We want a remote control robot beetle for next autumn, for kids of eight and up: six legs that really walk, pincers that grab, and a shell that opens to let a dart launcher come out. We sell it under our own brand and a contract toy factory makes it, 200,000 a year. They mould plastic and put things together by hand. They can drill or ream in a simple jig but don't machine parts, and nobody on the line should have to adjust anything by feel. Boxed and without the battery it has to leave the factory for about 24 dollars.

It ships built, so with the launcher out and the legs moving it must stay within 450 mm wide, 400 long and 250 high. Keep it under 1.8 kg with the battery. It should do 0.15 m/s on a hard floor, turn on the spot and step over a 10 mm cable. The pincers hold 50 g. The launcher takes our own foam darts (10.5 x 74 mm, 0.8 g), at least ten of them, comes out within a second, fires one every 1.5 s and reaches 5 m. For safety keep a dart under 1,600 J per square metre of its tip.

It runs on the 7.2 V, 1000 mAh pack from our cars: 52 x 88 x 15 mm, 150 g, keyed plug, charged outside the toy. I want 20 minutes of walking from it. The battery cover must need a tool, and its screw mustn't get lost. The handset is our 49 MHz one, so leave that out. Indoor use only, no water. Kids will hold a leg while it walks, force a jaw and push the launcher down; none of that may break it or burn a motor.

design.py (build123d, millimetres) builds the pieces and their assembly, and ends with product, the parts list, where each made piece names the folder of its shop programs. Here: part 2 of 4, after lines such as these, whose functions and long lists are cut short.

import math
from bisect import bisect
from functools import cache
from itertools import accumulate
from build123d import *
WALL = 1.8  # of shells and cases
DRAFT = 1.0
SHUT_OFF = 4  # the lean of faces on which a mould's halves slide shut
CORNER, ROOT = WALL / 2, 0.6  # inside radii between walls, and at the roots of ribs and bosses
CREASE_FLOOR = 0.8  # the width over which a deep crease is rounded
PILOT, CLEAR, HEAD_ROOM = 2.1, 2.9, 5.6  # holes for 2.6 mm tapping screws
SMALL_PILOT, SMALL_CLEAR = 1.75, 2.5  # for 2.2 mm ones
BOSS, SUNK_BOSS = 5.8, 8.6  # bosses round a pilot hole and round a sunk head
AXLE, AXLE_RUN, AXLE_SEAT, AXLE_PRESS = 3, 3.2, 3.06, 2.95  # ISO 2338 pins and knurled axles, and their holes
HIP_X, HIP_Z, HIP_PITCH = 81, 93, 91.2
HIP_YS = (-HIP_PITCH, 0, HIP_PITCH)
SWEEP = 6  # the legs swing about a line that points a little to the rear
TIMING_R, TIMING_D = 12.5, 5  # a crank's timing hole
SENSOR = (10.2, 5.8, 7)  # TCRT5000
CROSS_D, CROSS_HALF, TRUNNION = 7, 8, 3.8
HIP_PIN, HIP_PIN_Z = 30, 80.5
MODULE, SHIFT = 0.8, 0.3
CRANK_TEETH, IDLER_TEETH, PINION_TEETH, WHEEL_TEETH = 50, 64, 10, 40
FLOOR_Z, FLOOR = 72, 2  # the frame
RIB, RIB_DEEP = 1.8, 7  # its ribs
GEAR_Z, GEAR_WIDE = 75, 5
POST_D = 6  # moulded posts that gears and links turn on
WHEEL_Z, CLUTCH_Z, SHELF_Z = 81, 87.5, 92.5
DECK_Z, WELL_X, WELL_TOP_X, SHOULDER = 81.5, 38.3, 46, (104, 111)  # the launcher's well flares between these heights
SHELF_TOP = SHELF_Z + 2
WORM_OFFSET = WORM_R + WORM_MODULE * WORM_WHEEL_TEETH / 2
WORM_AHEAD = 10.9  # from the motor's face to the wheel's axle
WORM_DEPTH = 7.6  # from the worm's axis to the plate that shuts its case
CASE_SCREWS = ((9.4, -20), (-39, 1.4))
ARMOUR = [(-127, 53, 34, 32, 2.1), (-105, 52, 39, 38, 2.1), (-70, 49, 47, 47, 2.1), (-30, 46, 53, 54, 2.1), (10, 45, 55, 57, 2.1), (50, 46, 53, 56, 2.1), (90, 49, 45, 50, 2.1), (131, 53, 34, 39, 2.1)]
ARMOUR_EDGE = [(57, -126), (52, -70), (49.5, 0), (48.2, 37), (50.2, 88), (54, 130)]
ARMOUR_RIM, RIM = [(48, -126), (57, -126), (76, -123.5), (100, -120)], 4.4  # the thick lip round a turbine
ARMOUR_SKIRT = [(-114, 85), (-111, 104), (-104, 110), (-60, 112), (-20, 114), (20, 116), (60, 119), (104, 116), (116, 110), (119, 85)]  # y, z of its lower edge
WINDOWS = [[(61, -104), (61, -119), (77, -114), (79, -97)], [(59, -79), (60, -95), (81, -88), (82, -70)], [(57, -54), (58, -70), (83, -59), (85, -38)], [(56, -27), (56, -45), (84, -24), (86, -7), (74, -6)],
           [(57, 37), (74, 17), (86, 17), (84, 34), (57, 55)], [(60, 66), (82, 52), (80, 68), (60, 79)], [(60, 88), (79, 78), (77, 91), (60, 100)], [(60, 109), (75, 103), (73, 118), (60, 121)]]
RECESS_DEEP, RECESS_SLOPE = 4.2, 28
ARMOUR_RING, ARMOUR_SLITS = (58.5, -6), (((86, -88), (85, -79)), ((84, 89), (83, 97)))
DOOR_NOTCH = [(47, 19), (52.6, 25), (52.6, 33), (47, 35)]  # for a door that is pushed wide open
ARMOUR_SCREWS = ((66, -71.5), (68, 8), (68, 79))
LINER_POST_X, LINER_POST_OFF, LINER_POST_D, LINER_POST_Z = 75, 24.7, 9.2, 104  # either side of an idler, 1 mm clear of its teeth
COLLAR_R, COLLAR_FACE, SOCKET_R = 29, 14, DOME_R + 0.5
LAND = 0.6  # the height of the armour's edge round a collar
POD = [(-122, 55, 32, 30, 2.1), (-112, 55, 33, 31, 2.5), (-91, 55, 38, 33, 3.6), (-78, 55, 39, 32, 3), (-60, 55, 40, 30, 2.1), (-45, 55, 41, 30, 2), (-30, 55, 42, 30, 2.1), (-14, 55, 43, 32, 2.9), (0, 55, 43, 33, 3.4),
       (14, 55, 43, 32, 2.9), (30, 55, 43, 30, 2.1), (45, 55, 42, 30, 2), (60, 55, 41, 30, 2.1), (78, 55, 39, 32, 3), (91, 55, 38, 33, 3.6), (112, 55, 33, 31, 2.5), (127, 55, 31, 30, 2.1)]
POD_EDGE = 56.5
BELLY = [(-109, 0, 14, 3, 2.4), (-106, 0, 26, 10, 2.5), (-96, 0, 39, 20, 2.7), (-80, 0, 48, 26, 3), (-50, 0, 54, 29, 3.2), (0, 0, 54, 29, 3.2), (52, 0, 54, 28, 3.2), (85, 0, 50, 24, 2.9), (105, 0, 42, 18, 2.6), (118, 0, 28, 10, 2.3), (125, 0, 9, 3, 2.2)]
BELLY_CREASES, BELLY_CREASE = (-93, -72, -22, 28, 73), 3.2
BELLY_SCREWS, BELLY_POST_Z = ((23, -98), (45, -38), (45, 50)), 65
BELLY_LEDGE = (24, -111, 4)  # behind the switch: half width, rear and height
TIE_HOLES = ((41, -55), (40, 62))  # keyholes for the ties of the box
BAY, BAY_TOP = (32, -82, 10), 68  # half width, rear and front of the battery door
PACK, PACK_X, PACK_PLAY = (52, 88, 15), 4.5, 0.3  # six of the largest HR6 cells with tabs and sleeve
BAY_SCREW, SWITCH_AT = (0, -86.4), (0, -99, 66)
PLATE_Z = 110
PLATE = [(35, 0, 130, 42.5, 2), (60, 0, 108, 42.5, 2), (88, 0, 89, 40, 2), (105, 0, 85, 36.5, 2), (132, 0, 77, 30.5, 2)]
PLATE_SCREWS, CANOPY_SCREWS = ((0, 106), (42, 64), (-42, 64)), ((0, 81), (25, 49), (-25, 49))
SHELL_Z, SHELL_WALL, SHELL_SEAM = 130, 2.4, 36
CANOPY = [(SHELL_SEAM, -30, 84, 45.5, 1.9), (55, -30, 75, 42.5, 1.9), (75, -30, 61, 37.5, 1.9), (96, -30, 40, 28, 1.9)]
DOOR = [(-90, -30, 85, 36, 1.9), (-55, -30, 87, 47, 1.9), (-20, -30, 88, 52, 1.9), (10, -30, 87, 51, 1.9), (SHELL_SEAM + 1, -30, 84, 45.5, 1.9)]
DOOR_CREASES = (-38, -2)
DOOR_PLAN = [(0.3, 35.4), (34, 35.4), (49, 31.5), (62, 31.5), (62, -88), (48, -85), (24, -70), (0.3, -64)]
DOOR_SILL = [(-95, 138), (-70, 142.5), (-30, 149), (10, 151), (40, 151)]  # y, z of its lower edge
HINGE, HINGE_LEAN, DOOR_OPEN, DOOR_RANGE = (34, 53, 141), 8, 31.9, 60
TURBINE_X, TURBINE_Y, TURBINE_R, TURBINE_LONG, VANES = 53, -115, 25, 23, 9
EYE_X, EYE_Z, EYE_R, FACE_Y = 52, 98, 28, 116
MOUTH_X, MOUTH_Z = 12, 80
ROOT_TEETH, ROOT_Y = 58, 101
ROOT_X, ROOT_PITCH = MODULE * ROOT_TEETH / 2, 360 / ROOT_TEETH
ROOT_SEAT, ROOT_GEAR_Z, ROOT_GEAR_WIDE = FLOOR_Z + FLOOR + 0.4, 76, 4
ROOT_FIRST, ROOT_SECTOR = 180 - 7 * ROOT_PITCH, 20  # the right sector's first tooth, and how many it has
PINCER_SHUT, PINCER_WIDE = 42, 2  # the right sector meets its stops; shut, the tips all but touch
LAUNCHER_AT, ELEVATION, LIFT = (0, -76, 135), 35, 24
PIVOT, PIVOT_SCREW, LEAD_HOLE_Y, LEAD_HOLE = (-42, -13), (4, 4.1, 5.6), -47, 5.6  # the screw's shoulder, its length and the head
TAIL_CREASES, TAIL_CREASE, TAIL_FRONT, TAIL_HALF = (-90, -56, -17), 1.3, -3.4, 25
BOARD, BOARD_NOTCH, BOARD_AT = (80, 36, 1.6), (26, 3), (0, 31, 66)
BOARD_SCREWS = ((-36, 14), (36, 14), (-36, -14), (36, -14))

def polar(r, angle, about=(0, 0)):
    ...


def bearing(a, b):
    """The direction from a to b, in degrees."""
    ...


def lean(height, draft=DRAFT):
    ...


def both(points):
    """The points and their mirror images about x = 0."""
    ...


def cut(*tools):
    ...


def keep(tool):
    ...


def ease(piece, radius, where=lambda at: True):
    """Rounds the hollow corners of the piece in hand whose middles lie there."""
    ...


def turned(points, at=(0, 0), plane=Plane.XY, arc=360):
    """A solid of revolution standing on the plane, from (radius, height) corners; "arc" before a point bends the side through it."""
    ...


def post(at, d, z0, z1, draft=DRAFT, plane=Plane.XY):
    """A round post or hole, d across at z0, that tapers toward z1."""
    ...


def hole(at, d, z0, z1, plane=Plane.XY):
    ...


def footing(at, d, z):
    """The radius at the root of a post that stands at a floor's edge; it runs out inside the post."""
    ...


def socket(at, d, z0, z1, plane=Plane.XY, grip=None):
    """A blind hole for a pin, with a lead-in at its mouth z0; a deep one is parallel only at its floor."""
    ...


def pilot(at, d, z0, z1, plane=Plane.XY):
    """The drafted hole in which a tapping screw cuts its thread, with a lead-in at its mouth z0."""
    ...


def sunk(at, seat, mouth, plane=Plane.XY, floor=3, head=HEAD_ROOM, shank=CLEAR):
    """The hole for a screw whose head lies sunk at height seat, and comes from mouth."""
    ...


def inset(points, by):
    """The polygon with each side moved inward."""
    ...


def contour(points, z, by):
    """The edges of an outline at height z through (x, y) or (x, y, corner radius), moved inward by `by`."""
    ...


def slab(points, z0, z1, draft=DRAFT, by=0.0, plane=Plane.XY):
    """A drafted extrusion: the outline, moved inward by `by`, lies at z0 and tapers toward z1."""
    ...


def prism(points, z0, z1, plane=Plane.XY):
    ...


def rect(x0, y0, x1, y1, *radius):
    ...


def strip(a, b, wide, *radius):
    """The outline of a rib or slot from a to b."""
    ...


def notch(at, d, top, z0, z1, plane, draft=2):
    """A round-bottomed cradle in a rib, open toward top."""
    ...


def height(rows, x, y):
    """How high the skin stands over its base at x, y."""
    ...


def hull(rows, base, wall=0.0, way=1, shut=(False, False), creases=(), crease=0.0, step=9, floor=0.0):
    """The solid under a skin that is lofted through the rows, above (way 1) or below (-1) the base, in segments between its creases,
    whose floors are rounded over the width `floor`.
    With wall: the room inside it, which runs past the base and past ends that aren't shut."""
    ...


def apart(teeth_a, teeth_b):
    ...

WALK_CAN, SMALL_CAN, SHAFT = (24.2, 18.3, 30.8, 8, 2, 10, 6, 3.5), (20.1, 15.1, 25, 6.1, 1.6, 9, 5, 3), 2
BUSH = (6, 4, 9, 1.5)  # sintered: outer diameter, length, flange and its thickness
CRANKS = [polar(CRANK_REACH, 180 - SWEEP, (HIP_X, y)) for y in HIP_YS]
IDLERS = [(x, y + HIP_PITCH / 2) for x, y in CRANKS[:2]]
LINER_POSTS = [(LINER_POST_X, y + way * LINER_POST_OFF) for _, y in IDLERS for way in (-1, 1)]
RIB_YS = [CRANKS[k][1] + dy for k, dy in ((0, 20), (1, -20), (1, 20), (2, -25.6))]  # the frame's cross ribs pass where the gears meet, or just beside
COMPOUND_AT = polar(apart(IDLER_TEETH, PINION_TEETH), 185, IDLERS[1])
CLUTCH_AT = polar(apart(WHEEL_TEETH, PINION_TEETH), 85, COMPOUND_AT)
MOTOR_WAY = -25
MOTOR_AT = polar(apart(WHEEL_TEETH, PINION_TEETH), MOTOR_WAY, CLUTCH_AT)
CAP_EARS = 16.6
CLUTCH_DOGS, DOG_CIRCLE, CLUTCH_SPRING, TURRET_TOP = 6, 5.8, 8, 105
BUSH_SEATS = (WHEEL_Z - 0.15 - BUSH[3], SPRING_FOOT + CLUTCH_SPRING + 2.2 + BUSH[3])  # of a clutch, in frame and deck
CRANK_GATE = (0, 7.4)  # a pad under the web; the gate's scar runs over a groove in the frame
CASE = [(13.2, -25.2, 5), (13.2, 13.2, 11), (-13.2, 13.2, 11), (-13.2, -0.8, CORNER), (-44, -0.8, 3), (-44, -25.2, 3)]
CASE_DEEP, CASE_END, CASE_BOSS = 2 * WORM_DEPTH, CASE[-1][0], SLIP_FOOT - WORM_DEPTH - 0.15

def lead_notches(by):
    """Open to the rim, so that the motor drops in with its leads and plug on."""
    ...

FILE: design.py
def make_worm_case():
    """Screwed to a plate at z = 0, which holds the motor and the wheel in."""
    face, back = -WORM_AHEAD, -WORM_AHEAD - SMALL_CAN[2]
    with BuildPart() as case:
        add(slab(CASE, 0, -CASE_DEEP - WALL))
        fillet(case.faces().sort_by(Axis.Z)[0].edges(), WALL)
        cut(slab(CASE, 0, -CASE_DEEP, by=WALL))
        add(post((0, 0), 7, -CASE_DEEP - 0.5, CASE_BOSS))
        for x0, x1, y1 in ((face + 0.05, face + 1.7, -8.2), (back - 1.7, back - 0.05, -8.2)):
            add(slab(rect(x0, -WORM_OFFSET - 4.8, x1, y1), -CASE_DEEP - 0.5, -WORM_DEPTH + 2, 0.7))
        ease(case, CORNER)
        cut(notch((-WORM_OFFSET, -WORM_DEPTH), SMALL_CAN[3] + 0.1, 0, back - 3, face + 3, Plane.YZ))
        add([post(CASE_SCREWS[0], 5.2, -CASE_DEEP - 0.5, 0), post(CASE_SCREWS[1], 6.4, 0, -9)])
        cut(*(pilot(at, SMALL_PILOT, 0, -8.5) for at in CASE_SCREWS), socket((0, 0), AXLE_PRESS, -CASE_DEEP - WALL, CASE_BOSS + 0.1))
        cut(*lead_notches(0))
    return case.part


def case_holes(plane, thick):
    """What the plate over a worm case needs: the pinion's hole and two countersunk ones."""
    screws = [turned([(0, -1), (SMALL_CLEAR / 2, -1), (SMALL_CLEAR / 2, thick - 0.95), (2.2, thick), (2.2, thick + 0.5), (0, thick + 0.5)], at, plane) for at in CASE_SCREWS]
    return [hole((0, 0), 10.8, -1, thick + 0.5, plane), *screws]


# ================================================================ shells
LINER = [(y, middle, half - 2.3, high - RECESS_DEEP - 0.2, n) for y, middle, half, high, n in ARMOUR]
LINER_ENDS = (-125, 123)


def outboard(edge, by, y0, y1, z0=0):
    """All that lies outboard of an edge in plan."""
    return prism([(edge[0][0] + by, y0), *((x + by, y) for x, y in edge[1:-1]), (edge[-1][0] + by, y1), (120, y1), (120, y0)], z0, 200)


def behind_rim(by, z0=HIP_Z - 1):
    """All that lies behind the armour's rear edge, moved forward by `by`."""
    return slab([*((x, y + by) for x, y in ARMOUR_RIM), (ARMOUR_RIM[-1][0], -140), (ARMOUR_RIM[0][0], -140)], z0, 160, -DRAFT)


def hip_axis(y, way):
    """Points outward from a hip of the right side."""
    return Plane((HIP_X, y, HIP_Z), x_dir=(0, 0, way), z_dir=(1, 0, 0))


def collar(y, way=-1):
    """The barrel round a hip's socket."""
    r, face = COLLAR_R, COLLAR_FACE
    return turned([(0, -16), (r - 8, -16), (r, 0), (r - 1.2, COLLAR_FACE - 6), (r - 2.6, COLLAR_FACE - 5.6), (r - 3.6, face - 0.4), (r - 7, face), (0, face)], plane=hip_axis(y, way))


def collar_gap(y, play):
    """The armour's cut-out for a collar."""
    r, face = COLLAR_R + play, COLLAR_FACE + 5 * play
    return turned([(0, -16), (r - 8, -16), (r, 0), (r - 2.4, face), (0, face)], plane=hip_axis(y, -1))


def collar_land(y, play):
    """Blunts the feather edge that the cut-out would leave on the armour's skin."""
    patch = (hull(ARMOUR, HIP_Z) & collar_gap(y, play - LAND).moved(Pos(0, 0, 2 * LAND)) & prism(rect(0, -140, 120, 140), HIP_Z + 6, 160)).faces().filter_by(GeomType.BSPLINE)
    return [Solid.extrude(face.moved(Pos(0, 0, 1)), (0, 0, -4)) for face in patch]


def hip_room(y, by=0.0, way=-1):
    """The socket in which a hip's dome swings."""
    r = SOCKET_R + by
    return turned([(0, -r * 0.96), (r * 0.28, -r * 0.96), "arc", (r, 0), (r * 0.6, r * 0.8), (0, r * 0.8)], plane=hip_axis(y, way))


@cache
def recesses(by):
    out = []
    for window in WINDOWS:
        far = max(window)
        near = min(window, key=lambda p: p[0] + p[1] / 1000)
        third = max(window, key=lambda p: abs(Vector(p[0] - near[0], p[1] - near[1]).cross(Vector(far[0] - near[0], far[1] - near[1])).Z))
        a, b, c = (Vector(*p, HIP_Z + height(ARMOUR, *p)) for p in (near, far, third))
        normal = (b - a).cross(c - a)
        level = lambda x, y: a.Z - (normal.X * (x - a.X) + normal.Y * (y - a.Y)) / normal.Z
        foot, top = ([Vector(x, y, level(x, y) + rise) for x, y in inset(window, -(rise - 1) * lean(1, RECESS_SLOPE) - by)] for rise in (-RECESS_DEEP - 1.5, 6))
        sides = [Face(Wire.make_polygon([foot[k - 1], foot[k], top[k], top[k - 1]])) for k in range(len(window))]
        out.append(Solid(Shell([Face(Wire.make_polygon(foot)), Face(Wire.make_polygon(top)), *sides])).fix())
    return out


def cup_floor(at):
    """Where a boss of the armour ends, in its cup in the liner."""
    return round(HIP_Z + height(ARMOUR, *at) - 11)


@cache
def make_armour_right():
    within = hull(ARMOUR, HIP_Z, WALL / 2)
    lips = within.cut(hull([(y, m, half + 0.2, high + 0.2, n) for y, m, half, high, n in LINER], HIP_Z - 0.01))
    ring_z = HIP_Z + height(ARMOUR, *ARMOUR_RING)
    with BuildPart() as armour:
        add(hull(ARMOUR, HIP_Z))
        cut(hull(ARMOUR, HIP_Z, WALL))
        add(within.cut(hull(ARMOUR, HIP_Z, RIM)) & behind_rim(2, HIP_Z))
        for frame in recesses(1.7):
            add(lips & frame)
        cut(*recesses(0))
        add([post(at, BOSS - 0.3, cup_floor(at), 160, -DRAFT) & within for at in ARMOUR_SCREWS])
        cut(*(pilot(at, PILOT, cup_floor(at), cup_floor(at) + 8) for at in ARMOUR_SCREWS))
        ring = Plane((*ARMOUR_RING, ring_z), x_dir=(0, 1, 0), z_dir=(0.2, -0.08, 1))
        add(turned([(4.6, -1.2), (7.9, -1.2), (7, 0.9), (5.4, 0.9)], plane=ring))
        cut(*(prism(strip(a, b, 1.8, 0.8), HIP_Z, 160) for a, b in ARMOUR_SLITS))
        a, b = ((x + LAND, y) for x, y in ARMOUR_SLITS[1])
        cut(prism(strip(a, b, 1.8, 0.8), HIP_Z + height(ARMOUR, b[0] + 0.9, b[1]), 160))  # blunts the front slit's outer lip
        keep(outboard(ARMOUR_EDGE, 0, -130, 135))
        cut(behind_rim(0), prism(rect(40, 130, 100, 140), 0, 200), prism(DOOR_NOTCH, 120, 160))
        cut(prism(ARMOUR_SKIRT, 70, 120, Plane.YZ))
        cut(*(collar_gap(y, 0.4) for y in HIP_YS))
        cut(*(land for y in HIP_YS for land in collar_land(y, 0.4)))
    return armour.part


def make_armour_left():
    return mirror(make_armour_right(), Plane.YZ)


def plate_under(at):
    return PLATE_Z + height(PLATE, *at) - WALL


PLATE_SEATS = [round(plate_under(at) - 2.5) for at in PLATE_SCREWS]


@cache
def make_liner_right():
    """The dark top of a pod, seen through the armour's recesses; it holds the hip pins' upper ends."""
    lug, seat = PLATE_SCREWS[1], PLATE_SEATS[1]
    within = hull(LINER, HIP_Z, 0.8)
    with BuildPart() as liner:
        add(hull(LINER, HIP_Z))
        add([collar(y) for y in HIP_YS])
        keep(outboard(ARMOUR_EDGE, 2.5, *LINER_ENDS, HIP_Z + 0.1))
        cut(*(hip_room(y) for y in HIP_YS))
        cut(hull(LINER, HIP_Z, 1.6))
        cut(behind_rim(2.3))
        pin_z = HIP_Z + CROSS_HALF + 0.2
        add([post((HIP_X, y), 7, pin_z, 150, -DRAFT) & within.fuse(hip_room(y, 0.9)) for y in HIP_YS])
        add([post(at, BOSS - 0.4, LINER_POST_Z, 150, -DRAFT) & within for at in LINER_POSTS])
        add([post(at, 9, cup_floor(at) - 1.6, 150, -DRAFT) & within for at in ARMOUR_SCREWS])
        add([post(lug, 6, seat, seat - 8), slab(rect(lug[0], lug[1] - 3, lug[0] + 8.6, lug[1] + 3), seat - 3, seat), slab(rect(lug[0] + 6.5, lug[1] - 3, lug[0] + 12, lug[1] + 3), seat - 3, seat - 1)])
        cut(*(socket((HIP_X, y), AXLE_SEAT, pin_z, HIP_PIN_Z + HIP_PIN + 0.3) for y in HIP_YS), *(pilot(at, PILOT, LINER_POST_Z, LINER_POST_Z + 16) for at in LINER_POSTS))
        cut(*(post((HIP_X, y), 2.4, HIP_PIN_Z + HIP_PIN, HIP_Z + max(height(LINER, HIP_X + 1, y), SOCKET_R + 2) - 2.5, 0.6) for y in HIP_YS))
        cut(*(sunk(at, cup_floor(at), 160, head=BOSS + 0.1) for at in ARMOUR_SCREWS), pilot(lug, SMALL_PILOT, seat, seat - 7))
    return liner.part


def make_liner_left():
    return mirror(make_liner_right(), Plane.YZ)


def rib_gaps(x0, x1, by=0.0):
    """Where the frame's cross ribs pass a wall."""
    return [slab(strip((x0, y), (x1, y), RIB + 0.3), FLOOR_Z - RIB_DEEP - 0.3 - by, FLOOR_Z + 0.1, -SHUT_OFF, -by) for y in RIB_YS]


def pod_hull(wall=0.0):
    return hull(POD, HIP_Z, wall, -1, step=6.5)


@cache
def make_pod_right():
    within = pod_hull(WALL / 2)
    with BuildPart() as pod:
        add(pod_hull())
        add([collar(y, way=1) for y in HIP_YS])
        cut(*(hip_room(y, way=1) for y in HIP_YS))
        cut(pod_hull(WALL))
        add(slab(rect(POD_EDGE - 0.5, -108, POD_EDGE + 1.6, 110), FLOOR_Z - 0.2, 55, -DRAFT) & within)
        keep(slab(rect(POD_EDGE - 0.4, -140, HIP_X + 40, 140), HIP_Z, 55))
        ease(pod, CORNER, lambda at: POD_EDGE + 1 < at.X < POD_EDGE + 5)
        add([post((HIP_X, y), SUNK_BOSS - 0.4, FLOOR_Z, 55, -DRAFT) & within for y in HIP_YS])
        ease(pod, ROOT, lambda at: at.X > POD_EDGE + 5)
        cut(*(sunk((HIP_X, y), FLOOR_Z - WALL, 50) for y in HIP_YS), *rib_gaps(POD_EDGE - 1, POD_EDGE + 3))
    return pod.part


def make_pod_left():
    return mirror(make_pod_right(), Plane.YZ)


@cache
def belly_hull(wall=0.0):
    return hull(BELLY, FLOOR_Z, wall, -1, (True, True), BELLY_CREASES, BELLY_CREASE, 5, CREASE_FLOOR)


BAY_EAR_END = BAY_SCREW[1] - 4.6
BAY_OUTLINE = [(-BAY[0], BAY[2], 1.5), (-BAY[0], BAY[1], 1.5), (-6, BAY[1]), (-5, BAY_EAR_END, 3), (5, BAY_EAR_END, 3), (6, BAY[1]), (BAY[0], BAY[1], 1.5), (BAY[0], BAY[2], 1.5)]
BAY_EAR_Z, BAY_TABS, PACK_Y, PACK_Z = 56, (-13, 13), (BAY[1] + BAY[2]) / 2, BAY_TOP - PACK[2]
PLUG, PLUG_AT = (6, 32, 10), (-27.6, -45, PACK_Z - 1)  # lies loose beside the pack and comes out with it
LEAD_SLOT_OFF = 3  # the slot for the plug's leads lies inboard of it, clear of the bay's corner
PAD, PAD_Y = (20, 30, 6.8), -43  # foam 10 thick, squeezed by a third
INSERT, RETAINER, BAY_SEAT = (3.5, 4), (5, 0.5), BAY_EAR_Z - 2.6  # diameter and length; the screw head's seat


def bay_room(by):
    return slab(rect(-BAY[0], BAY[1], BAY[0], BAY[2], 2.5), 38, BAY_TOP + by, by=-by)


def tab_slots(by):
    """For the battery door's tabs, and the leads of the pack."""
    return [slab(rect(x - half, BAY[2] - 1.2, x + half, BAY[2] + 2.6), z - by, FLOOR_Z, -SHUT_OFF, -by) for x, half, z in (*((x, 4.3, 47.2) for x in BAY_TABS), (PLUG_AT[0] + LEAD_SLOT_OFF, 3, 52))]


def switch_recess(by):
    return slab(rect(-7, SWITCH_AT[1] - 3.2, 7, SWITCH_AT[1] + 3.2), SWITCH_AT[2] - 9.2 + by, 40, -3, -by)


def belly_room():
    """The inside of the belly round the battery bay, with its corner along the bay rounded from crease to crease."""
    bay, ys = bay_room(1.6), (-140, *BELLY_CREASES[1:3], 140)
    room = belly_hull(WALL).cut(bay.fillet(WALL, bay.faces().sort_by(Axis.Z)[-1].edges()))
    lengths = [(room & prism(rect(-70, y0, 70, y1), 30, 80)).solid() for y0, y1 in zip(ys, ys[1:])]
    lengths = [length.fillet(radius, [e for e in length.edges().filter_by(GeomType.BSPLINE) if bay.distance_to(e @ 0.5) < 0.01 and e.bounding_box().max.Z < BAY_EAR_Z]) for length, radius in zip(lengths, (CORNER, 1.4, CORNER))]
    return lengths[0].fuse(*lengths[1:])


def make_belly():
    within = belly_hull(WALL / 2)
    with BuildPart() as belly:
        add(belly_hull())
        cut(belly_room())
        add(slab(rect(-7.4, BAY_EAR_END - 1.6, 7.4, BAY[1], 3), 40, BAY_EAR_Z + 1.6) & within)
        add(post(BAY_SCREW, 2 * INSERT[0] + 0.3, BAY_EAR_Z, BAY_EAR_Z + 8))
        add(slab(rect(-BELLY_LEDGE[0], BELLY_LEDGE[1], BELLY_LEDGE[0], SWITCH_AT[1], 1), FLOOR_Z, FLOOR_Z - BELLY_LEDGE[2], 3).cut(within))
        add([post(at, SUNK_BOSS - 0.4, BELLY_POST_Z, 40, -DRAFT) & within for at in both(BELLY_SCREWS)])
        add(slab(rect(-8.1, SWITCH_AT[1] - 5.2, 8.1, SWITCH_AT[1] + 5.2), 45, FLOOR_Z - 4) & within)
        cut(bay_room(0), slab(BAY_OUTLINE, 38, BAY_EAR_Z), socket(BAY_SCREW, INSERT[0] - 0.05, BAY_EAR_Z, BAY_EAR_Z + 6.5))
        ease(belly, CORNER, lambda at: abs(at.Z - BAY_TOP) < 0.01 and abs(at.X) < BAY[0] and BAY[1] < at.Y < BAY[2])
        left, right, end = PACK_X - PACK[0] / 2 - PACK_PLAY, PACK_X + PACK[0] / 2 + PACK_PLAY, PACK[1] / 2 + PACK_PLAY
        ribs = [rect(x0, PACK_Y + dy - half, x1, PACK_Y + dy + half) for dy in (-24, 24) for x0, x1, half in ((left - 1.4, left, 9), (right, BAY[0] + 0.4, 0.7))]
        ribs += [rect(x - 0.7, PACK_Y + way * end, x + 0.7, PACK_Y + way * (end + 2)) for x in (PACK_X - 10, PACK_X + 20) for way in (1, -1)]
        add([slab(rib, BAY_TOP + 0.5, BAY_TOP - 10) for rib in ribs])  # they locate the pack
        ease(belly, PACK_PLAY, lambda at: abs(at.Z - BAY_TOP) < 0.01 and abs(at.X - left + 0.7) < 1)
        cut(*(sunk(at, BELLY_POST_Z - WALL, 38) for at in both(BELLY_SCREWS)))
        cut(*(prism(rect(x - 1.6, y - 5, x + 1.6, y + 5), 30, 64) for x, y in both(TIE_HOLES)), *(hole(at, 6, 30, 64) for at in both(TIE_HOLES)))
        cut(*(hole((x, ROOT_Y), 10.4, 40, FLOOR_Z) for x in (ROOT_X, -ROOT_X)))
        cut(*tab_slots(0), *rib_gaps(40, 60), *rib_gaps(-40, -60))
        cut(switch_recess(0))
        cut(slab(rect(-6.45, SWITCH_AT[1] - 3.55, 6.45, SWITCH_AT[1] + 3.55), SWITCH_AT[2] - 8, FLOOR_Z, -DRAFT), slab(rect(-4.6, SWITCH_AT[1] - 2.1, 4.6, SWITCH_AT[1] + 2.1), SWITCH_AT[2] - 7, 40, -3))
        ease(belly, ROOT, lambda at: any(abs(math.dist((at.X, at.Y), boss) - SUNK_BOSS / 2) < 0.5 for boss in both(BELLY_SCREWS)))
    return belly.part


def make_battery_door():
    within = belly_hull(WALL / 2)
    with BuildPart() as door:
        add(belly_hull())
        cut(belly_hull(WALL))
        keep(slab(BAY_OUTLINE, 38, 70, 0, 0.6))
        add(post(BAY_SCREW, 7.7, BAY_EAR_Z, 40, -DRAFT) & within)
        add([slab(rect(x - 4.6, BAY[2] - 3, x + 4.6, BAY[2] - 0.3), 44.4, 48.7) for x in BAY_TABS])
        add([slab(rect(x - 4, BAY[2] - 2, x + 4, BAY[2] + 2), 47.3, 48.7) for x in BAY_TABS])
        add([slab(rect(x - 0.6, BAY[1] + 14, x + 0.6, BAY[2] - 10), 42, PLUG_AT[2], 0.7) & within for x in (-18, 18)])
        add([slab(strip((PLUG_AT[0] - PLUG[0] / 2, y), (-18, y), 1.2), 42, PLUG_AT[2], 0.7) & within for y in (PLUG_AT[1] - 11, PLUG_AT[1] + 11)])  # under the plug
        add(slab(rect(PACK_X - PAD[0] / 2, PAD_Y - PAD[1] / 2, PACK_X + PAD[0] / 2, PAD_Y + PAD[1] / 2), PACK_Z - PAD[2], 42, -DRAFT) & within)  # the pad's seat
        cut(sunk(BAY_SCREW, BAY_SEAT, 40, head=5.4), post(BAY_SCREW, RETAINER[0] + 0.4, BAY_EAR_Z + 0.1, BAY_EAR_Z - RETAINER[1] - 0.3))
    return door.part


PLATE_PLAN = [(0, 75), (14, 68), (22, 42), (32, SHELL_SEAM + 0.6), *((x - 0.5, y) for x, y in ARMOUR_EDGE[3:]), (0, 123)]
HINGE_PLANE = Plane(HINGE, x_dir=(*polar(1, HINGE_LEAN)[:1], 0, polar(1, HINGE_LEAN)[1]), z_dir=(-polar(1, HINGE_LEAN)[1], 0, polar(1, HINGE_LEAN)[0]))
DOOR_HUB, HINGE_FOOT, HINGE_TOP = (-8.5, 3.5), -11.5, 8.2  # along the hinge: the door's hub, the bracket's foot and the end of its hole
BRACKET_BACK, BRACKET_SIDES = HINGE[1] + 5, (29.6, 38)
SPRING_POST, SPRING_POST_Z, SPRING_LUG = (18, 77), 137, (4, 2)
SPRING_EYE, SPRING_BAR = 1.6, 1.8  # a door spring's front hook goes through the lug's eye and round the bar under it
SPRING_EYE_Z = SPRING_POST_Z + (SPRING_BAR + SPRING_EYE) / 2
CANOPY_SEATS = [round(plate_under(at) - 0.6, 1) for at in CANOPY_SCREWS]


def fin(a, b, low_a, low_b, thick=1.5):
    """A rib that hangs from a shell between two places, with a sloping lower edge."""
    upright = Plane((*a, 0), x_dir=(b[0] - a[0], b[1] - a[1], 0), z_dir=(b[1] - a[1], a[0] - b[0], 0))
    return slab(strip(a, b, thick), min(low_a, low_b) - 1, 160, -0.7) & prism([(-1, low_a), (math.dist(a, b) + 1, low_b), (math.dist(a, b) + 1, 161), (-1, 161)], -3, 3, upright)


def hinge_ribs():
    """They lead the right bracket's load into the top plate and to its screws."""
    (x0, x1), y, foot = BRACKET_SIDES, BRACKET_BACK, HINGE_PLANE.from_local_coords((0, 0, HINGE_FOOT))
    return [fin((x0 + 0.8, y + 2), (x0 + 0.8, y + 16), foot.Z, 145), fin((x1 - 0.8, y + 2), (x1 - 0.8, y + 24), foot.Z, 144), fin((x1 - 2, y + 3), (2.6, PLATE_SCREWS[0][1] - 2), foot.Z + 3, PLATE_SEATS[0])]


def hinge_bracket(drilled):
    """Hangs from the top plate and holds the right door's pin on both sides of the hub."""
    (x0, x1), y, hub = BRACKET_SIDES, BRACKET_BACK, DOOR_HUB
    foot, head = (HINGE_PLANE.from_local_coords((0, 0, w)) for w in (HINGE_FOOT, hub[1] + 2))
    with BuildPart(mode=Mode.PRIVATE) as bracket:
        add(slab(rect(x0, y, x1, y + 2.4), foot.Z - 2, 160, -0.7))
        for middle, w0, w1 in ((foot, HINGE_FOOT, hub[0] - 0.2), (head, hub[1] + 0.2, 20)):
            lug = [(x0 + 0.4, y + 1), (middle.X - 4, HINGE[1] - 4, 3.5), (middle.X + 4, HINGE[1] - 4, 3.5), (x1 - 0.4 + 0.4 * (middle is foot), y + 1)]
            add(slab(lug, foot.Z - 3, 160, -0.7 * (middle is foot)) & prism(rect(-20, -20, 20, 20), w0, w1, HINGE_PLANE))
        cut(prism(rect(-30, -30, 30, 60), HINGE_FOOT, -30, HINGE_PLANE))
        if drilled:
            cut(socket((0, 0), AXLE_PRESS, HINGE_FOOT, HINGE_TOP, HINGE_PLANE, 30))
    return bracket.part


def spring_eye(x, y):
    return hole((x, SPRING_EYE_Z), SPRING_EYE, -y - SPRING_LUG[1], -y + 2 * SPRING_LUG[1], Plane.XZ)


def make_top_plate(drilled=True):
    within = hull(PLATE, PLATE_Z, WALL / 2)
    with BuildPart() as plate:
        add(hull(PLATE, PLATE_Z))
        cut(hull(PLATE, PLATE_Z, WALL))
        keep(prism([*PLATE_PLAN, *((-x, y) for x, y in PLATE_PLAN[-2:0:-1])], 100, 170))
        add([rib for right in hinge_ribs() for rib in (right & within, (right & within).mirror(Plane.YZ))])
        add([slab(strip((x - SPRING_LUG[0] / 2, y), (x + SPRING_LUG[0] / 2, y), SPRING_LUG[1], 0.7), SPRING_POST_Z - SPRING_BAR / 2, 152, -0.6) & within for x, y in both([SPRING_POST])])
        ease(plate, ROOT, lambda at: abs(at.Z - plate_under((at.X, at.Y))) < 0.4)
        cut(*(spring_eye(*at) for at in both([SPRING_POST])))
        add([post(at, 7.4, z, 160, -DRAFT) & within for at, z in zip(PLATE_SCREWS, PLATE_SEATS)])
        add([post(at, 6.4, z, 160, -DRAFT) & within for at, z in zip(CANOPY_SCREWS, CANOPY_SEATS)])
        bracket = hinge_bracket(drilled) & within
        add([bracket, mirror(bracket, Plane.YZ, mode=Mode.PRIVATE)])
        if drilled:
            bore = hole((0, 0), AXLE_PRESS, 0, HINGE_TOP, HINGE_PLANE)
            cut(bore, bore.mirror(Plane.YZ))
        cut(*(sunk(at, z + 1.6, 160, head=4.6, shank=SMALL_CLEAR) for at, z in zip(PLATE_SCREWS, PLATE_SEATS)), *(hole(at, SMALL_CLEAR, 140, 160) for at in CANOPY_SCREWS))
    return plate.part


def pointed(rows, wall=0.0):
    """The pointed arch of the shell: a hull and its mirror image, where they overlap."""
    half = hull(rows, SHELL_Z, wall) & prism(rect(0, -200, 200, 200), 0, 300)
    return half.fuse(mirror(half, Plane.YZ, mode=Mode.PRIVATE))


def make_canopy():
    with BuildPart() as canopy:
        add(pointed(CANOPY))
        cut(pointed(CANOPY, WALL))
        add([post(at, 4.8, 145, 180, -DRAFT) & pointed(CANOPY, WALL / 2) for at in CANOPY_SCREWS])
        cut(hull(PLATE, PLATE_Z))
        cut(*(hole(at, SMALL_PILOT, 145, z + 8.6) for at, z in zip(CANOPY_SCREWS, CANOPY_SEATS)))
    return canopy.part


def door_hull(wall=0.0):
    return hull(DOOR, SHELL_Z, wall, creases=DOOR_CREASES, crease=0.7, step=7)


# Across the hinge's axis and along it:
RISER, RISER_TOE, DOOR_PEG, DOOR_HOOK_Z = (-17.6, -25.2, -9.8, -17.3), 1.4, polar(15, 185), -2
TOE_WAY, TOE_REACH, TOE_TOP, TOE_SOLE = bearing((0, 0), DOOR_PEG) + 90, 2.5, DOOR_HOOK_Z - 1.3, DOOR_HOOK_Z - 2.5  # the peg's toe keeps the spring's rear loop on
RAMP_Y, RAMP = -30.4, [(-14.3, 7.2), (-30.4, 24.6)]  # the nose's wing slides up this edge


def riser():
    """The post between a door and its arm; over the arm its front leans back, and the mould's halves shut along it."""
    (x0, y0, x1, y1), (low, top) = RISER, DOOR_HUB
    rows = ((low, RISER_TOE - 0.15), (top, RISER_TOE), (36, RISER_TOE - lean(36 - top, SHUT_OFF)))
    ends = [Wire(contour(rect(x0 - more, y0 - more, x1 + more, y1 + toe), z, 0)) for z, toe in rows for more in [lean(z - low, 0.65)]]
    return Solid.make_loft(ends, ruled=True).moved(HINGE_PLANE.location)


def door_web(plan, outline, across):
    """A rib under the door: its plan, and its outline seen along the hinge plane's y (across) or x."""
    side = Plane.XZ if across else Plane.YZ
    return (slab(plan, 0, 40, -0.6) & prism(outline, -60, 60, side)).moved(HINGE_PLANE.location)

def toe_notch():
    """The room over the peg's toe, down which the mould's cavity reaches to form it."""
    return slab(strip(polar(1, TOE_WAY, DOOR_PEG), polar(TOE_REACH + 1, TOE_WAY, DOOR_PEG), 4.4), TOE_TOP, DOOR_HUB[1] + 1, -SHUT_OFF, plane=HINGE_PLANE)


@cache
def make_door_right():
    """Drawn shut. Its arm reaches forward under the top plate to the hinge. The rising nose opens it by the ramp, and the muzzle ring takes it the last degrees."""
    (x0, y0, x1, y1), (low, top), (foot, head) = RISER, DOOR_HUB, RAMP
    within = door_hull(SHELL_WALL / 2)
    with BuildPart() as door:
        add(door_hull())
        cut(door_hull(SHELL_WALL))
        cut(prism([*DOOR_SILL, (DOOR_SILL[-1][0], 100), (DOOR_SILL[0][0], 100)], -5, 70, Plane.YZ))
        add(door_web(rect(-40, RAMP_Y - 0.8, 0, RAMP_Y + 0.8), [foot, head, (-40, head[1]), (-40, 41), (-1, 41), (-1, 21), (foot[0] + 2.4, foot[1])], True) & within)
        keep(prism(DOOR_PLAN, 100, 200))
        add([riser() & within, door_web(rect(-13.2, -45, -11.6, y0 + 1), [(y0 + 2, 2), (y0, 2), (RAMP_Y, foot[1] + 1.5), (-44, 30), (-44, 41), (y0 + 2, 41)], False) & within])
        arm = [(x0 + 0.15, y1 - 1), (x1 - 0.15, y1 - 1), (x1 - 0.15, y1 + 0.8), (3.2, -2.4), (-3.2, 2.4), (x0 + 0.15, y1 + 1.6)]
        add([post((0, 0), 8.6, top, low, plane=HINGE_PLANE), slab(arm, top, low, 0.6, plane=HINGE_PLANE)])
        cut(slab(rect(x0 + 2.2, y0 + 2.2, x1 - 2.2, y1 - 2.4), low - 0.1, 36, 0.6, plane=HINGE_PLANE) & door_hull(SHELL_WALL + 0.6))
        cut(*(slab(strip(polar(r, 231), polar(r + 4.4, 231), 2.4, 1), low - 0.1, top - 2.6, 0.6, plane=HINGE_PLANE) for r in (5.6, 11.8, 18)))
        add([slab(strip((0, 0), DOOR_PEG, 3.6), top, top - 3, plane=HINGE_PLANE), post(DOOR_PEG, 3.8, top, top - 3, plane=HINGE_PLANE), post(DOOR_PEG, 2.7, top - 1, TOE_SOLE, plane=HINGE_PLANE)])
        add(slab(strip(DOOR_PEG, polar(TOE_REACH, TOE_WAY, DOOR_PEG), 2, 0.5), TOE_TOP, TOE_SOLE, plane=HINGE_PLANE))
        cut(toe_notch())
        cut(socket((0, 0), AXLE_RUN, low, top + 1, HINGE_PLANE, 14))
    return door.part


def make_door_left():
    return mirror(make_door_right(), Plane.YZ)


def headed_pin(long, head):
    r = AXLE / 2
    return [(0, -1.2), (head / 2 - 0.25, -1.2), (head / 2, -0.9), (head / 2, 0), (r, 0), (r, long - 0.3), (r - 0.3, long), (0, long)]


HINGE_PIN, HEADED_AXLE = (19, 5.5), (23, 4.8)  # length and head


def make_hinge_pin():
    """Knurled under its head."""
    with BuildPart() as pin:
        add(turned(headed_pin(*HINGE_PIN)))
    return pin.part


def make_axle():
    """Of a slip pinion; knurled under its head."""
    with BuildPart() as axle:
        add(turned(headed_pin(*HEADED_AXLE)))
    return axle.part


# ================================================================ frame and deck
FLOOR_TOP = FLOOR_Z + FLOOR
PINCER_WHEEL_AT = polar(apart(ROOT_TEETH, PINION_TEETH) + SHIFT * MODULE, 250, (ROOT_X, ROOT_Y))  # only the pinion's teeth are shifted
PINCER_STOPS = [polar(2, edge + way * 90, polar(11, edge, (ROOT_X, ROOT_Y))) for way, teeth, turn in ((-1, 0, -PINCER_WIDE), (1, ROOT_SECTOR, PINCER_SHUT)) for edge in [ROOT_FIRST + (teeth - 0.5) * ROOT_PITCH + turn]]
PINCER_CASE = Plane((*PINCER_WHEEL_AT, FLOOR_Z))
DECK_SCREWS, SHELF_SCREWS = both([(20, -76), (20, 12)]), both([(33, 110)])
BRACKET_SCREWS = ((9.5, 86), (9.5, 95))
EYE_SCREWS = both([(9.5, EYE_Z)])  # x, z
FACE_WALL_TOP, CLIP_X, CLIP_Z = 106, 22, 102  # the wall that carries the eyes, and where it holds a lamp's lower lead
WIRE_HOLE, TAIL_WIRE_HOLE = rect(-14, 25.5, 14, 33.5, 2), rect(-7, -94, 7, -86, 2)  # the plugs drop through
STEP_SENSOR_AT = polar(TIMING_R, 180 - SWEEP, CRANKS[1])
TIMING_SEATS = [polar(TIMING_R, way - SWEEP, at) for way, at in zip((180, 0, 180), CRANKS)]  # for the assembler's pins


def motor_place(side):
    return Location((side * MOTOR_AT[0], MOTOR_AT[1], SHELF_TOP), side * (MOTOR_WAY + 90))


CAP_SCREWS = [tuple((motor_place(side) * Location((way * CAP_EARS, 0))).position)[:2] for side in (1, -1) for way in (1, -1)]


def cross_rib(y, reach, top, under):
    """Stands on the floor between the gears, and goes on under it, beyond the battery bay and the board, to the liner's post."""
    low, end = FLOOR_Z - RIB_DEEP, LINER_POST_X - 4
    outline = [(under[0], FLOOR_TOP), (under[0], FLOOR_Z - under[1]), (BOARD[0] / 2 + 1, FLOOR_Z - under[1]), (BOARD[0] / 2 + 4, low), (POD_EDGE + 4, low), (end, FLOOR_Z - 3), (end, FLOOR_TOP)]
    lower = slab(strip((under[0], y), (end, y), RIB), FLOOR_Z + 1, low) & prism(outline, -y - RIB, -y + RIB, Plane.XZ)
    return [slab(strip((-reach, y), (reach, y), RIB), FLOOR_Z + 1, top), lower, lower.mirror(Plane.YZ)]


def make_frame():
    """The floor that carries the gear posts and hip posts."""
    half = [(22, -106), (36, -106), (44, -111), (68, -111), (74, -100)]
    for y in HIP_YS:
        half += [(74, y - 8), (HIP_X + 1, y - 4.6), (HIP_X + 1, y + 4.6), (74, y + 8)]
        half += [(79.5, y + 20), (79.5, y + HIP_PITCH - 20)] if y < HIP_PITCH else [(68, 113), (30, 113), (24, FACE_Y - 0.5)]
    outline, hip_top = [*half, *((-x, y) for x, y in half[::-1])], HIP_Z - CROSS_HALF - 0.1
    with BuildPart() as frame:
        add(slab(outline, FLOOR_Z, FLOOR_TOP))
        add([post(at, BOSS + 0.4, FLOOR_Z + 1, DECK_Z) for at in DECK_SCREWS] + [post(at, 9.6, FLOOR_Z + 1, BUSH_SEATS[0]) for at in both([CLUTCH_AT])])
        add([post(at, 6.4, FLOOR_Z, FLOOR_Z - 3.5) for at in both([COMPOUND_AT])] + [post(at, 4.1, FLOOR_Z + 1, ROOT_GEAR_Z + 2.2) for at in PINCER_STOPS])
        board = [(BOARD_AT[0] + x, BOARD_AT[1] + y) for x, y in BOARD_SCREWS]
        add([post(at, BOSS, FLOOR_Z, BOARD_AT[2]) for at in board] + [post(at, BOSS, FLOOR_Z, BELLY_POST_Z) for at in both(BELLY_SCREWS)])
        add([slab(strip((-5, SWITCH_AT[1] + dy), (5, SWITCH_AT[1] + dy), 1.3), FLOOR_Z, SWITCH_AT[2]) for dy in (-2.5, 2.5)])
        add([slab(strip((x, -100), (x, RIB_YS[2]), 1.6), FLOOR_Z + 1, DECK_Z - 0.3) for x in (20, -20)])
        for y, reach, top, under in zip(RIB_YS, (44, 44, 44, 37), (*[DECK_Z - 0.3] * 3, BUSH_SEATS[0] - 0.3), ((34.5, 6.5), (34.5, 6.5), (20, 4), (31.5, 6.5))):
            add(cross_rib(y, reach, top, under))
        add([slab(strip((x, -107), (x, 109), 1.5), FLOOR_Z + 1, FLOOR_Z - RIB_DEEP, 0.7) for x, _ in both(CRANKS[:1])])  # under the gear posts
        ease(frame, ROOT, lambda at: at.Z < BUSH_SEATS[0] - 1)
        add([post(at, 10, FLOOR_Z + 1, GEAR_Z - 0.1) for at in both(CRANKS + IDLERS)] + [post(at, POST_D, GEAR_Z - 0.2, GEAR_Z + GEAR_WIDE + 0.15) for at in both(CRANKS + IDLERS)])
        add([post(at, 27, FLOOR_Z + 1, FLOOR_TOP + 0.6, 30).cut(post(at, 2 * CRANK_GATE[1] + 2.4, FLOOR_Z, GEAR_Z, -10)) for at in both(CRANKS)])
        add([post(at, 6.6, FLOOR_Z + 1, GEAR_Z - 0.1) for at in both([COMPOUND_AT])] + [post((x, ROOT_Y), 13, FLOOR_Z + 1, ROOT_SEAT) for x in (ROOT_X, -ROOT_X)])
        add([post(at, 8.4, FLOOR_Z, hip_top) for at in both([(HIP_X, y) for y in HIP_YS])])
        add([post(at, LINER_POST_D, FLOOR_Z + 0.5, LINER_POST_Z, 0.8) for at in both(LINER_POSTS)] + [post(at, BOSS + 0.6, FLOOR_Z + 1, SHELF_Z) for at in SHELF_SCREWS])
        for spots, d in ((both([(HIP_X, y) for y in HIP_YS]), 8.4), (both(LINER_POSTS), LINER_POST_D), (SHELF_SCREWS, BOSS + 0.6)):
            add([footing(at, d, FLOOR_TOP) & slab(outline, FLOOR_Z, GEAR_Z + 1) for at in spots])
        cut(*(pilot(at, PILOT, GEAR_Z + GEAR_WIDE + 0.15, FLOOR_Z + 1.4) for at in both(CRANKS + IDLERS)))
        cut(*(prism(rect(x - SENSOR[1] / 2 - 0.05, y - SENSOR[0] / 2 - 0.05, x + SENSOR[1] / 2 + 0.05, y + SENSOR[0] / 2 + 0.05), FLOOR_Z - 1, GEAR_Z) for x, y in both([STEP_SENSOR_AT])))
        cut(*(post(at, TIMING_D, GEAR_Z, FLOOR_Z + 1.2) for at in both(TIMING_SEATS)))
        cut(*(socket(at, AXLE_SEAT, hip_top, HIP_PIN_Z) for at in both([(HIP_X, y) for y in HIP_YS])), *(pilot(at, PILOT, FLOOR_Z, FLOOR_Z + 6.8) for at in both([(HIP_X, y) for y in HIP_YS])))
        cut(*(sunk(at, LINER_POST_Z - WALL, FLOOR_Z - 0.1, head=5.3) for at in both(LINER_POSTS)))
        cut(*(pilot(at, PILOT, DECK_Z, FLOOR_Z + 1) for at in DECK_SCREWS), *(pilot(at, PILOT, SHELF_Z, SHELF_Z - 6.5) for at in SHELF_SCREWS), *(post(at, 4, FLOOR_Z - 0.1, SHELF_Z - 8.5) for at in SHELF_SCREWS))
        cut(*(socket(at, BUSH[0] - 0.05, BUSH_SEATS[0], FLOOR_TOP) for at in both([CLUTCH_AT])), *(socket(at, AXLE_SEAT, GEAR_Z - 0.1, FLOOR_Z - 2) for at in both([COMPOUND_AT])))
        cut(*(pilot(at, PILOT, BOARD_AT[2], FLOOR_TOP + 1) for at in board), *(hole((x, ROOT_Y), 8.2, FLOOR_Z - 1, GEAR_Z) for x in (ROOT_X, -ROOT_X)))
        cut(*(pilot(at, PILOT, BELLY_POST_Z, FLOOR_Z + 0.4) for at in both(BELLY_SCREWS)))
        cut(*(prism(outline, FLOOR_Z - 1, GEAR_Z) for outline in (WIRE_HOLE, TAIL_WIRE_HOLE)), *case_holes(PINCER_CASE, FLOOR))
    return frame.part


LEDGE = [(-116, 117.6), (-62, 128.5), (-56, 133.5), (20, 139), (24, SHELF_Z + 1)]  # y, z along the top of the well's walls
LEDGE_X, STEP_Y, COWL_Y = 60, 22, -106
EAR_BACK = [(LEDGE_X, STEP_Y + 1.4), (LEDGE_X + 6, LINER_POSTS[2][1] - 2.6)]  # the shelf's rear edge, outboard of the ledges
LAUNCHER = Location(LAUNCHER_AT, (ELEVATION, 0, 0))
PIVOT_AT = (LAUNCHER * Location((0, *PIVOT))).position
PIVOT_PAD_X = TAIL_HALF + 0.3  # the tail's pads, against which the pivot screws' shoulders are drawn
PIVOT_HEAD_X = PIVOT_PAD_X + PIVOT_SCREW[1]


def well(by, z0=DECK_Z):
    """The launcher's well, `by` outside its inner face."""
    low, high = (z - 0.4 * by for z in SHOULDER)
    side = [(WELL_X + by, z0, CORNER + by), (WELL_X + by + lean(low - z0), low, 2 * WALL - by), (WELL_TOP_X + by, high, WALL + by), (WELL_TOP_X + by + lean(150 - high), 150)]
    return prism([*side, *((-x, *rest) for x, *rest in side[::-1])], -60, 140, Plane.XZ)


def sponson(by, half=LEDGE_X):
    """What lies under the ledges, `by` inside their skin."""
    return prism(inset([*LEDGE, (LEDGE[-1][0], 40), (-125, 40), (-125, LEDGE[0][1])], by), -half - by, half + by, Plane.YZ)


def behind_cowls(by):
    """All that lies behind the leaning edge at which the well's walls open into the turbines' cowls."""
    top = HIP_Z + TURBINE_R
    return prism([(-140, 0), (COWL_Y + by + lean(top, SHUT_OFF), 0), (COWL_Y + by - lean(150 - top, SHUT_OFF), 150), (-140, 150)], -90, 90, Plane.YZ)


def upright_thick(z, way):
    """Of the wall that carries the turbines (way 1) or the eyes (-1)."""
    return 2.2 + way * lean(z - HIP_Z, 0.7) * math.copysign(1, z - HIP_Z)


def upright(y, way, z0, z1):
    """The section of a wall whose face at y is plumb."""
    return [(y, z0), (y + way * upright_thick(z0, way), z0), (y + way * upright_thick(z1, way), z1), (y, z1)]


def pivot_hole(way):
    """The bearing of a pivot screw's shoulder, and the way in for its head and the driver."""
    r, head, seat = PIVOT_SCREW[0] / 2 + 0.1, PIVOT_SCREW[2] / 2 + 0.2, PIVOT_HEAD_X - 0.3
    return turned([(0, way * (TAIL_HALF - 1)), *((radius, way * x) for radius, x in ((r, TAIL_HALF - 1), (r, seat - 0.4), (r + 0.4, seat), (head, seat), (head, 60))), (0, way * 60)], (PIVOT_AT.Y, PIVOT_AT.Z), Plane.YZ)


def lead_clips():
    """Keyholes in the front wall. A lamp's two leads are pressed through the neck, and so stay ahead of the front hip's tab"""
    half = [(0.7, CLIP_Z - 0.7), (0.7, CLIP_Z + 2), (0.45, CLIP_Z + 2.4), (0.45, CLIP_Z + 3.2), (1.2, FACE_WALL_TOP)]
    outline = [*half, *((-dx, z) for dx, z in half[::-1])]
    return [prism([(x + dx, z) for dx, z in outline], -FACE_Y - 1, 2.6 - FACE_Y, Plane.XZ) for x in (CLIP_X, -CLIP_X)]


def make_deck():
    """The launcher's well, and ahead of it the shelf that shuts the walking gears and carries the motors."""
    ears, (_, rear), (_, front) = LINER_POST_X - 2, *LINER_POSTS[2:]  # they locate the deck between the frame's front posts, and brace these against the legs' load
    shelf = [*EAR_BACK, (ears, rear - 2.6), (ears, rear + 6), (LEDGE_X, rear + 16), (LEDGE_X, front - 16), (ears, front - 6), (ears, front + 2.6), (54, front + 2.6), (40, 77), (40, FACE_Y - 1)]
    with BuildPart() as deck:
        add(sponson(0))
        cut(sponson(WALL).cut(well(WALL)), prism(rect(-70, -140, 70, 40), 0, DECK_Z), well(0, DECK_Z + WALL), prism(rect(-70, -140, 70, TURBINE_Y), 0, 150), prism(rect(-70, STEP_Y + 0.1, 70, 40), 0, SHELF_Z))
        add(prism([(STEP_Y - 0.4, DECK_Z), (STEP_Y + 1.6, DECK_Z), (STEP_Y + 2, SHELF_TOP), (STEP_Y, SHELF_TOP)], -70, 70, Plane.YZ) & well(WALL))
        add(slab([*shelf, *((-x, y) for x, y in shelf[::-1])], SHELF_Z, SHELF_TOP))
        ease(deck, CORNER, lambda at: at.Y < STEP_Y + 3 and abs(at.X) < LEDGE_X - 1 and abs(at.Z - SHELF_TOP) > 0.01)
        ease(deck, CORNER, lambda at: at.Y < STEP_Y + 3 and WELL_TOP_X < abs(at.X) < LEDGE_X - 1)
        cut(*(post(at, LINER_POST_D - 2 * lean(SHELF_Z - FLOOR_Z - 1.5, 0.8) + 0.1, SHELF_Z - 1, SHELF_TOP + 1, 0.8) for at in both(LINER_POSTS[2:])))
        for way in (1, -1):
            barrel = lambda r, y: hole((way * TURBINE_X, HIP_Z), r * 2, -TURBINE_Y, -y, Plane.XZ)
            add(barrel(TURBINE_R - 0.5, COWL_Y) & well(WALL - 0.2, DECK_Z + 1))
            add(slab(rect(way * (TAIL_HALF + 0.5), TURBINE_Y + 0.6, way * (TAIL_HALF + 4.2), PIVOT_AT.Y + 5), DECK_Z + 1, PIVOT_AT.Z + 4.5))
            cut(slab(rect(way * (TAIL_HALF + 3.6), TURBINE_Y + 1, way * TURBINE_X, 0), DECK_Z - 0.1, 130) & behind_cowls(0) & barrel(TURBINE_R - 2.3, 0).fuse(prism(rect(-70, -140, 70, 0), 0, HIP_Z)))
            seat = barrel(TURBINE_R - 0.6, 0).fuse(prism(rect(way * (WELL_TOP_X + 1), -140, way * LEDGE_X, 0), HIP_Z, LEDGE[0][1] - 0.2), prism(rect(way * (TAIL_HALF + 1), -140, way * TURBINE_X, 0), 0, HIP_Z))
            add(prism(upright(TURBINE_Y, 1, DECK_Z, 130), -90, 90, Plane.YZ) & seat)
        ease(deck, ROOT, lambda at: abs(at.Y - TURBINE_Y - upright_thick(at.Z, 1)) < 0.01)
        add(prism(upright(FACE_Y, -1, SHELF_Z, FACE_WALL_TOP), -26, 26, Plane.YZ))
        add([post(at, d, SHELF_Z + 1, top) for at in both([CLUTCH_AT]) for d, top in ((15.4, BUSH_SEATS[1] + 2), (9.8, TURRET_TOP))] + [post(at, 6.6, SHELF_Z, WHEEL_Z + 4.15) for at in both([COMPOUND_AT])])
        add([post(at, BOSS, SHELF_Z + 1, SHELF_Z - 5.8) for at in [*BRACKET_SCREWS, *CAP_SCREWS]])
        add(post(PLATE_SCREWS[0], 9.4, SHELF_Z + 1, PLATE_SEATS[0], 1.5))
        ease(deck, ROOT, lambda at: at.Y > STEP_Y + 3 and abs(abs(at.Z - SHELF_Z - 1) - 1) < 0.01)
        add([post(polar(WALK_CAN[0] / 2 + 1.15, a), 2.2, -0.5, 3, plane=Plane(motor_place(side))) for side in (1, -1) for a in (36, 144, 216, 324)])  # these centre the motors' cans
        cut(prism(rect(-TAIL_HALF - 0.5, -130, TAIL_HALF + 0.5, -86, 4), 70, DECK_Z + 3))  # for the tail
        cut(*(post(at, 12, SHELF_Z - 0.1, BUSH_SEATS[1]) for at in both([CLUTCH_AT])), *(socket(at, BUSH[0] - 0.05, BUSH_SEATS[1], TURRET_TOP + 0.1) for at in both([CLUTCH_AT])))
        cut(*(socket(at, AXLE_SEAT, WHEEL_Z + 4.15, SHELF_Z) for at in both([COMPOUND_AT])), *(hole(at, 11, SHELF_Z - 1, SHELF_TOP + 1) for at in both([MOTOR_AT])))
        cut(*(pilot(at, PILOT, SHELF_TOP, SHELF_Z - 4.6) for at in [*BRACKET_SCREWS, *CAP_SCREWS]))
        cut(post(PLATE_SCREWS[0], 6, SHELF_Z - 0.1, PLATE_SEATS[0] - 8.5, 1.5), pilot(PLATE_SCREWS[0], SMALL_PILOT, PLATE_SEATS[0], PLATE_SEATS[0] - 7))
        cut(*(hole(at, CLEAR, DECK_Z - 1, DECK_Z + 3) for at in DECK_SCREWS), *(hole(at, CLEAR, SHELF_Z - 1, SHELF_TOP + 1) for at in SHELF_SCREWS))
        cut(prism(rect(-0.1, 36, 15.5, 72, 2), SHELF_Z - 1, SHELF_TOP + 1), prism(WIRE_HOLE, SHELF_Z - 1, SHELF_TOP + 1))  # for the lift crank and the wires
        for way in (1, -1):  # cradles hold the tail while its screws go in
            add(slab(rect(way * (TAIL_HALF - 0.7), PIVOT_AT.Y - 3.4, way * (TAIL_HALF + 1), PIVOT_AT.Y + 3.4), DECK_Z + WALL, PIVOT_AT.Z - 2).cut(hole((PIVOT_AT.Y, PIVOT_AT.Z), 7.3, -TAIL_HALF - 2, TAIL_HALF + 2, Plane.YZ)))
            cut(pivot_hole(way))
        cut(*(hole((x, HIP_Z + dz), CLEAR, 105, 120, Plane.XZ) for x in (TURBINE_X, -TURBINE_X) for dz in (0, 14)), *(hole(at, CLEAR, -FACE_Y - 1, -FACE_Y + 5, Plane.XZ) for at in EYE_SCREWS))
        cut(*lead_clips())
    return deck.part


# ================================================================ turbines and head
TURBINE_DISH = 11


def make_turbine():
    r, end = TURBINE_R, TURBINE_LONG
    with BuildPart() as turbine:
        add(turned([(0, 0), (r, 0), (r - 0.1, 5.6), (r - 0.7, 6.2), "arc", (r - 1.2, 14), (r - 2.6, end - 1.4), "arc", (r - 3.3, end - 0.4), (r - 4.4, end), (19.6, end), (19, end - 0.7), (18, TURBINE_DISH), (0, TURBINE_DISH)]))
        add(turned([(0, TURBINE_DISH - 1), (6.6, TURBINE_DISH - 1), "arc", (5.4, end - 3), polar(3, 30, (0, end + 0.4)), "arc", polar(3, 60, (0, end + 0.4)), (0, end + 3.4)]))
        for k in range(VANES):
            add(slab(strip(polar(4, 90 + 360 * k / VANES), polar(20.4, 90 + 360 * k / VANES), 3), TURBINE_DISH - 0.5, end - 3, 6))
        ease(turbine, ROOT, lambda at: math.hypot(at.X, at.Y) > r / 2 or at.Z < TURBINE_DISH + 0.1)
        cut(turned([(0, -1), (r - WALL, -1), (r - 2.4, 6), (r - 3, 14), (r - 3.4, 16.4), "arc", (20.9, 17), (20.2, 16.4), (19.6, TURBINE_DISH - WALL), (0, TURBINE_DISH - WALL)]))
        cut(turned([(2.6, TURBINE_DISH - WALL - 0.1), (5, TURBINE_DISH - WALL - 0.1), (4, end - 4.5), "arc", (3.45, end - 4), (2.9, end - 4.5)]))
        add([post((0, 0), BOSS - 0.3, TURBINE_DISH + 6, 0), post((0, 14), 5, TURBINE_DISH - 1, 0), post((0, 14), CLEAR - 0.1, 0.5, -2)])  # screw boss and locating peg
        ease(turbine, ROOT, lambda at: abs(at.Z - TURBINE_DISH + WALL) < 0.01)
        cut(pilot((0, 0), PILOT, 0, end - 1))
    return turbine.part


EYE_LONG, EYE_OPEN, LENS_Z, LENS_D = 29, 16, 15, 25
BAR = [(x, 0, *row) for x, row in ((-34.5, (19, 25.5, 2.5)), (-28, (15, 24.8, 2.6)), (-19, (12.6, 24.5, 2.7)), (19, (12.6, 24.5, 2.7)), (28, (15, 24.8, 2.6)), (34.5, (19, 25.5, 2.5)))]
BAR_BACK = 11


def eye_ball(x):
    """z points forward from the deck's front wall."""
    r = EYE_R
    return turned([(0, 0), (r, 0), (r - 0.2, BAR_BACK + 0.1), (r - 0.6, BAR_BACK + 0.4), "arc", (r - 3.1, 20.4), (EYE_OPEN + 1.8, EYE_LONG), (EYE_OPEN, EYE_LONG), (LENS_D / 2 - 1, LENS_Z + 1.4), (0, LENS_Z + 1.4)], (x, 0))


def eye_room(wall, x):
    r, rim, seat = EYE_R - wall, EYE_LONG - wall * 2.4, LENS_D / 2 + wall * 0.8
    return turned([(0, -1), (r, -1), (r - 0.4, 10.5), "arc", (r - 2.8, 19.6 - wall * 0.4), (EYE_OPEN + 1.8 + wall * 0.4, rim), (EYE_OPEN + wall * 0.4, rim), (seat + 0.1, LENS_Z + 2.6), (seat, LENS_Z + 1.2 - wall * 2), (0, LENS_Z + 1.2 - wall * 2)], (x, 0))


def eye_bridge(wall):
    """The bar that flares into both eyes."""
    reach = BAR[-1][0] + 1 - 3 * bool(wall)
    return hull(BAR, 0, wall, step=4).rotate(Axis.Z, 90) & prism(rect(-reach, -30, reach, 30), -1 if wall else BAR_BACK, EYE_LONG)


def make_eye_bar():
    with BuildPart() as bar:
        add([eye_ball(EYE_X), eye_ball(-EYE_X), eye_bridge(0)])
        cut(eye_room(WALL, EYE_X), eye_room(WALL, -EYE_X), eye_bridge(WALL))
        add([post((x, 0), BOSS - 0.4, 0, BAR[2][3] - 1, -DRAFT) for x, _ in EYE_SCREWS])
        cut(*(pilot((x, 0), PILOT, 0, 18) for x, _ in EYE_SCREWS))
        cut(*(hole((x, 0), LENS_D - 2, -1, EYE_LONG) for x in (EYE_X, -EYE_X)), *(hole((x, 0), LENS_D, -1, LENS_Z) for x in (EYE_X, -EYE_X)))
    return bar.part


def make_lens():
    """Smoked, and cemented behind the eye's funnel; the lamp is glued in from behind."""
    r = LENS_D / 2 - 0.08
    with BuildPart() as lens:
        add(turned([(0, -3.2), (2.51, -3.2), (2.59, -10.8), (4.1, -10.8), (4.3, -5.6), (6, -5.4), (r - 1.8, -2), (r - 0.3, -2), (r, -1.6), (r, 0), (r - 2, 0), polar(7, 40, (0, -7.8)), "arc", polar(7, 65, (0, -7.8)), (0, -0.8)]))
    return lens.part


FACE = [(-43, 0, 6, 2, 2), (-39, 0, 15, 5, 2), (-25, 0, 29, 9, 2), (0, 0, 36, 11, 2), (20, 0, 32, 10.5, 2), (32, 0, 21, 7.5, 2), (37, 0, 7, 2.5, 2)]
FACE_FOOT = FLOOR_Z + 0.2 - EYE_Z


def make_head():
    """The green brow and chin behind the eye bar; y is up from the eyes, z forward."""
    within = hull(FACE, 0, WALL / 2, shut=(True, True), step=5)
    mouth = both([(MOUTH_X, MOUTH_Z - EYE_Z)])
    with BuildPart() as face:
        add(hull(FACE, 0, step=5))
        cut(hull(FACE, 0, WALL, shut=(True, True), step=5))
        add([post(at, 7.6, 3.5, 14, -DRAFT) & within for at in mouth] + [post(at, 8, 6, 11).cut(within) for at in mouth])
        add([post((x, 0), 9, 0, 14, -DRAFT) & within for x, _ in EYE_SCREWS])
        cut(*(post(at, 3.9, 12, 2, -0.7) for at in mouth), *(post((x, 0), BOSS + 0.1, 14, -1, -DRAFT) for x, _ in EYE_SCREWS))
        cut(*(post((x, 0), 2 * EYE_R + 0.4, -1, 15, -DRAFT) for x in (EYE_X, -EYE_X)), slab(rect(-50, -60, 50, FACE_FOOT), -1, 15, -DRAFT))
    return face.part
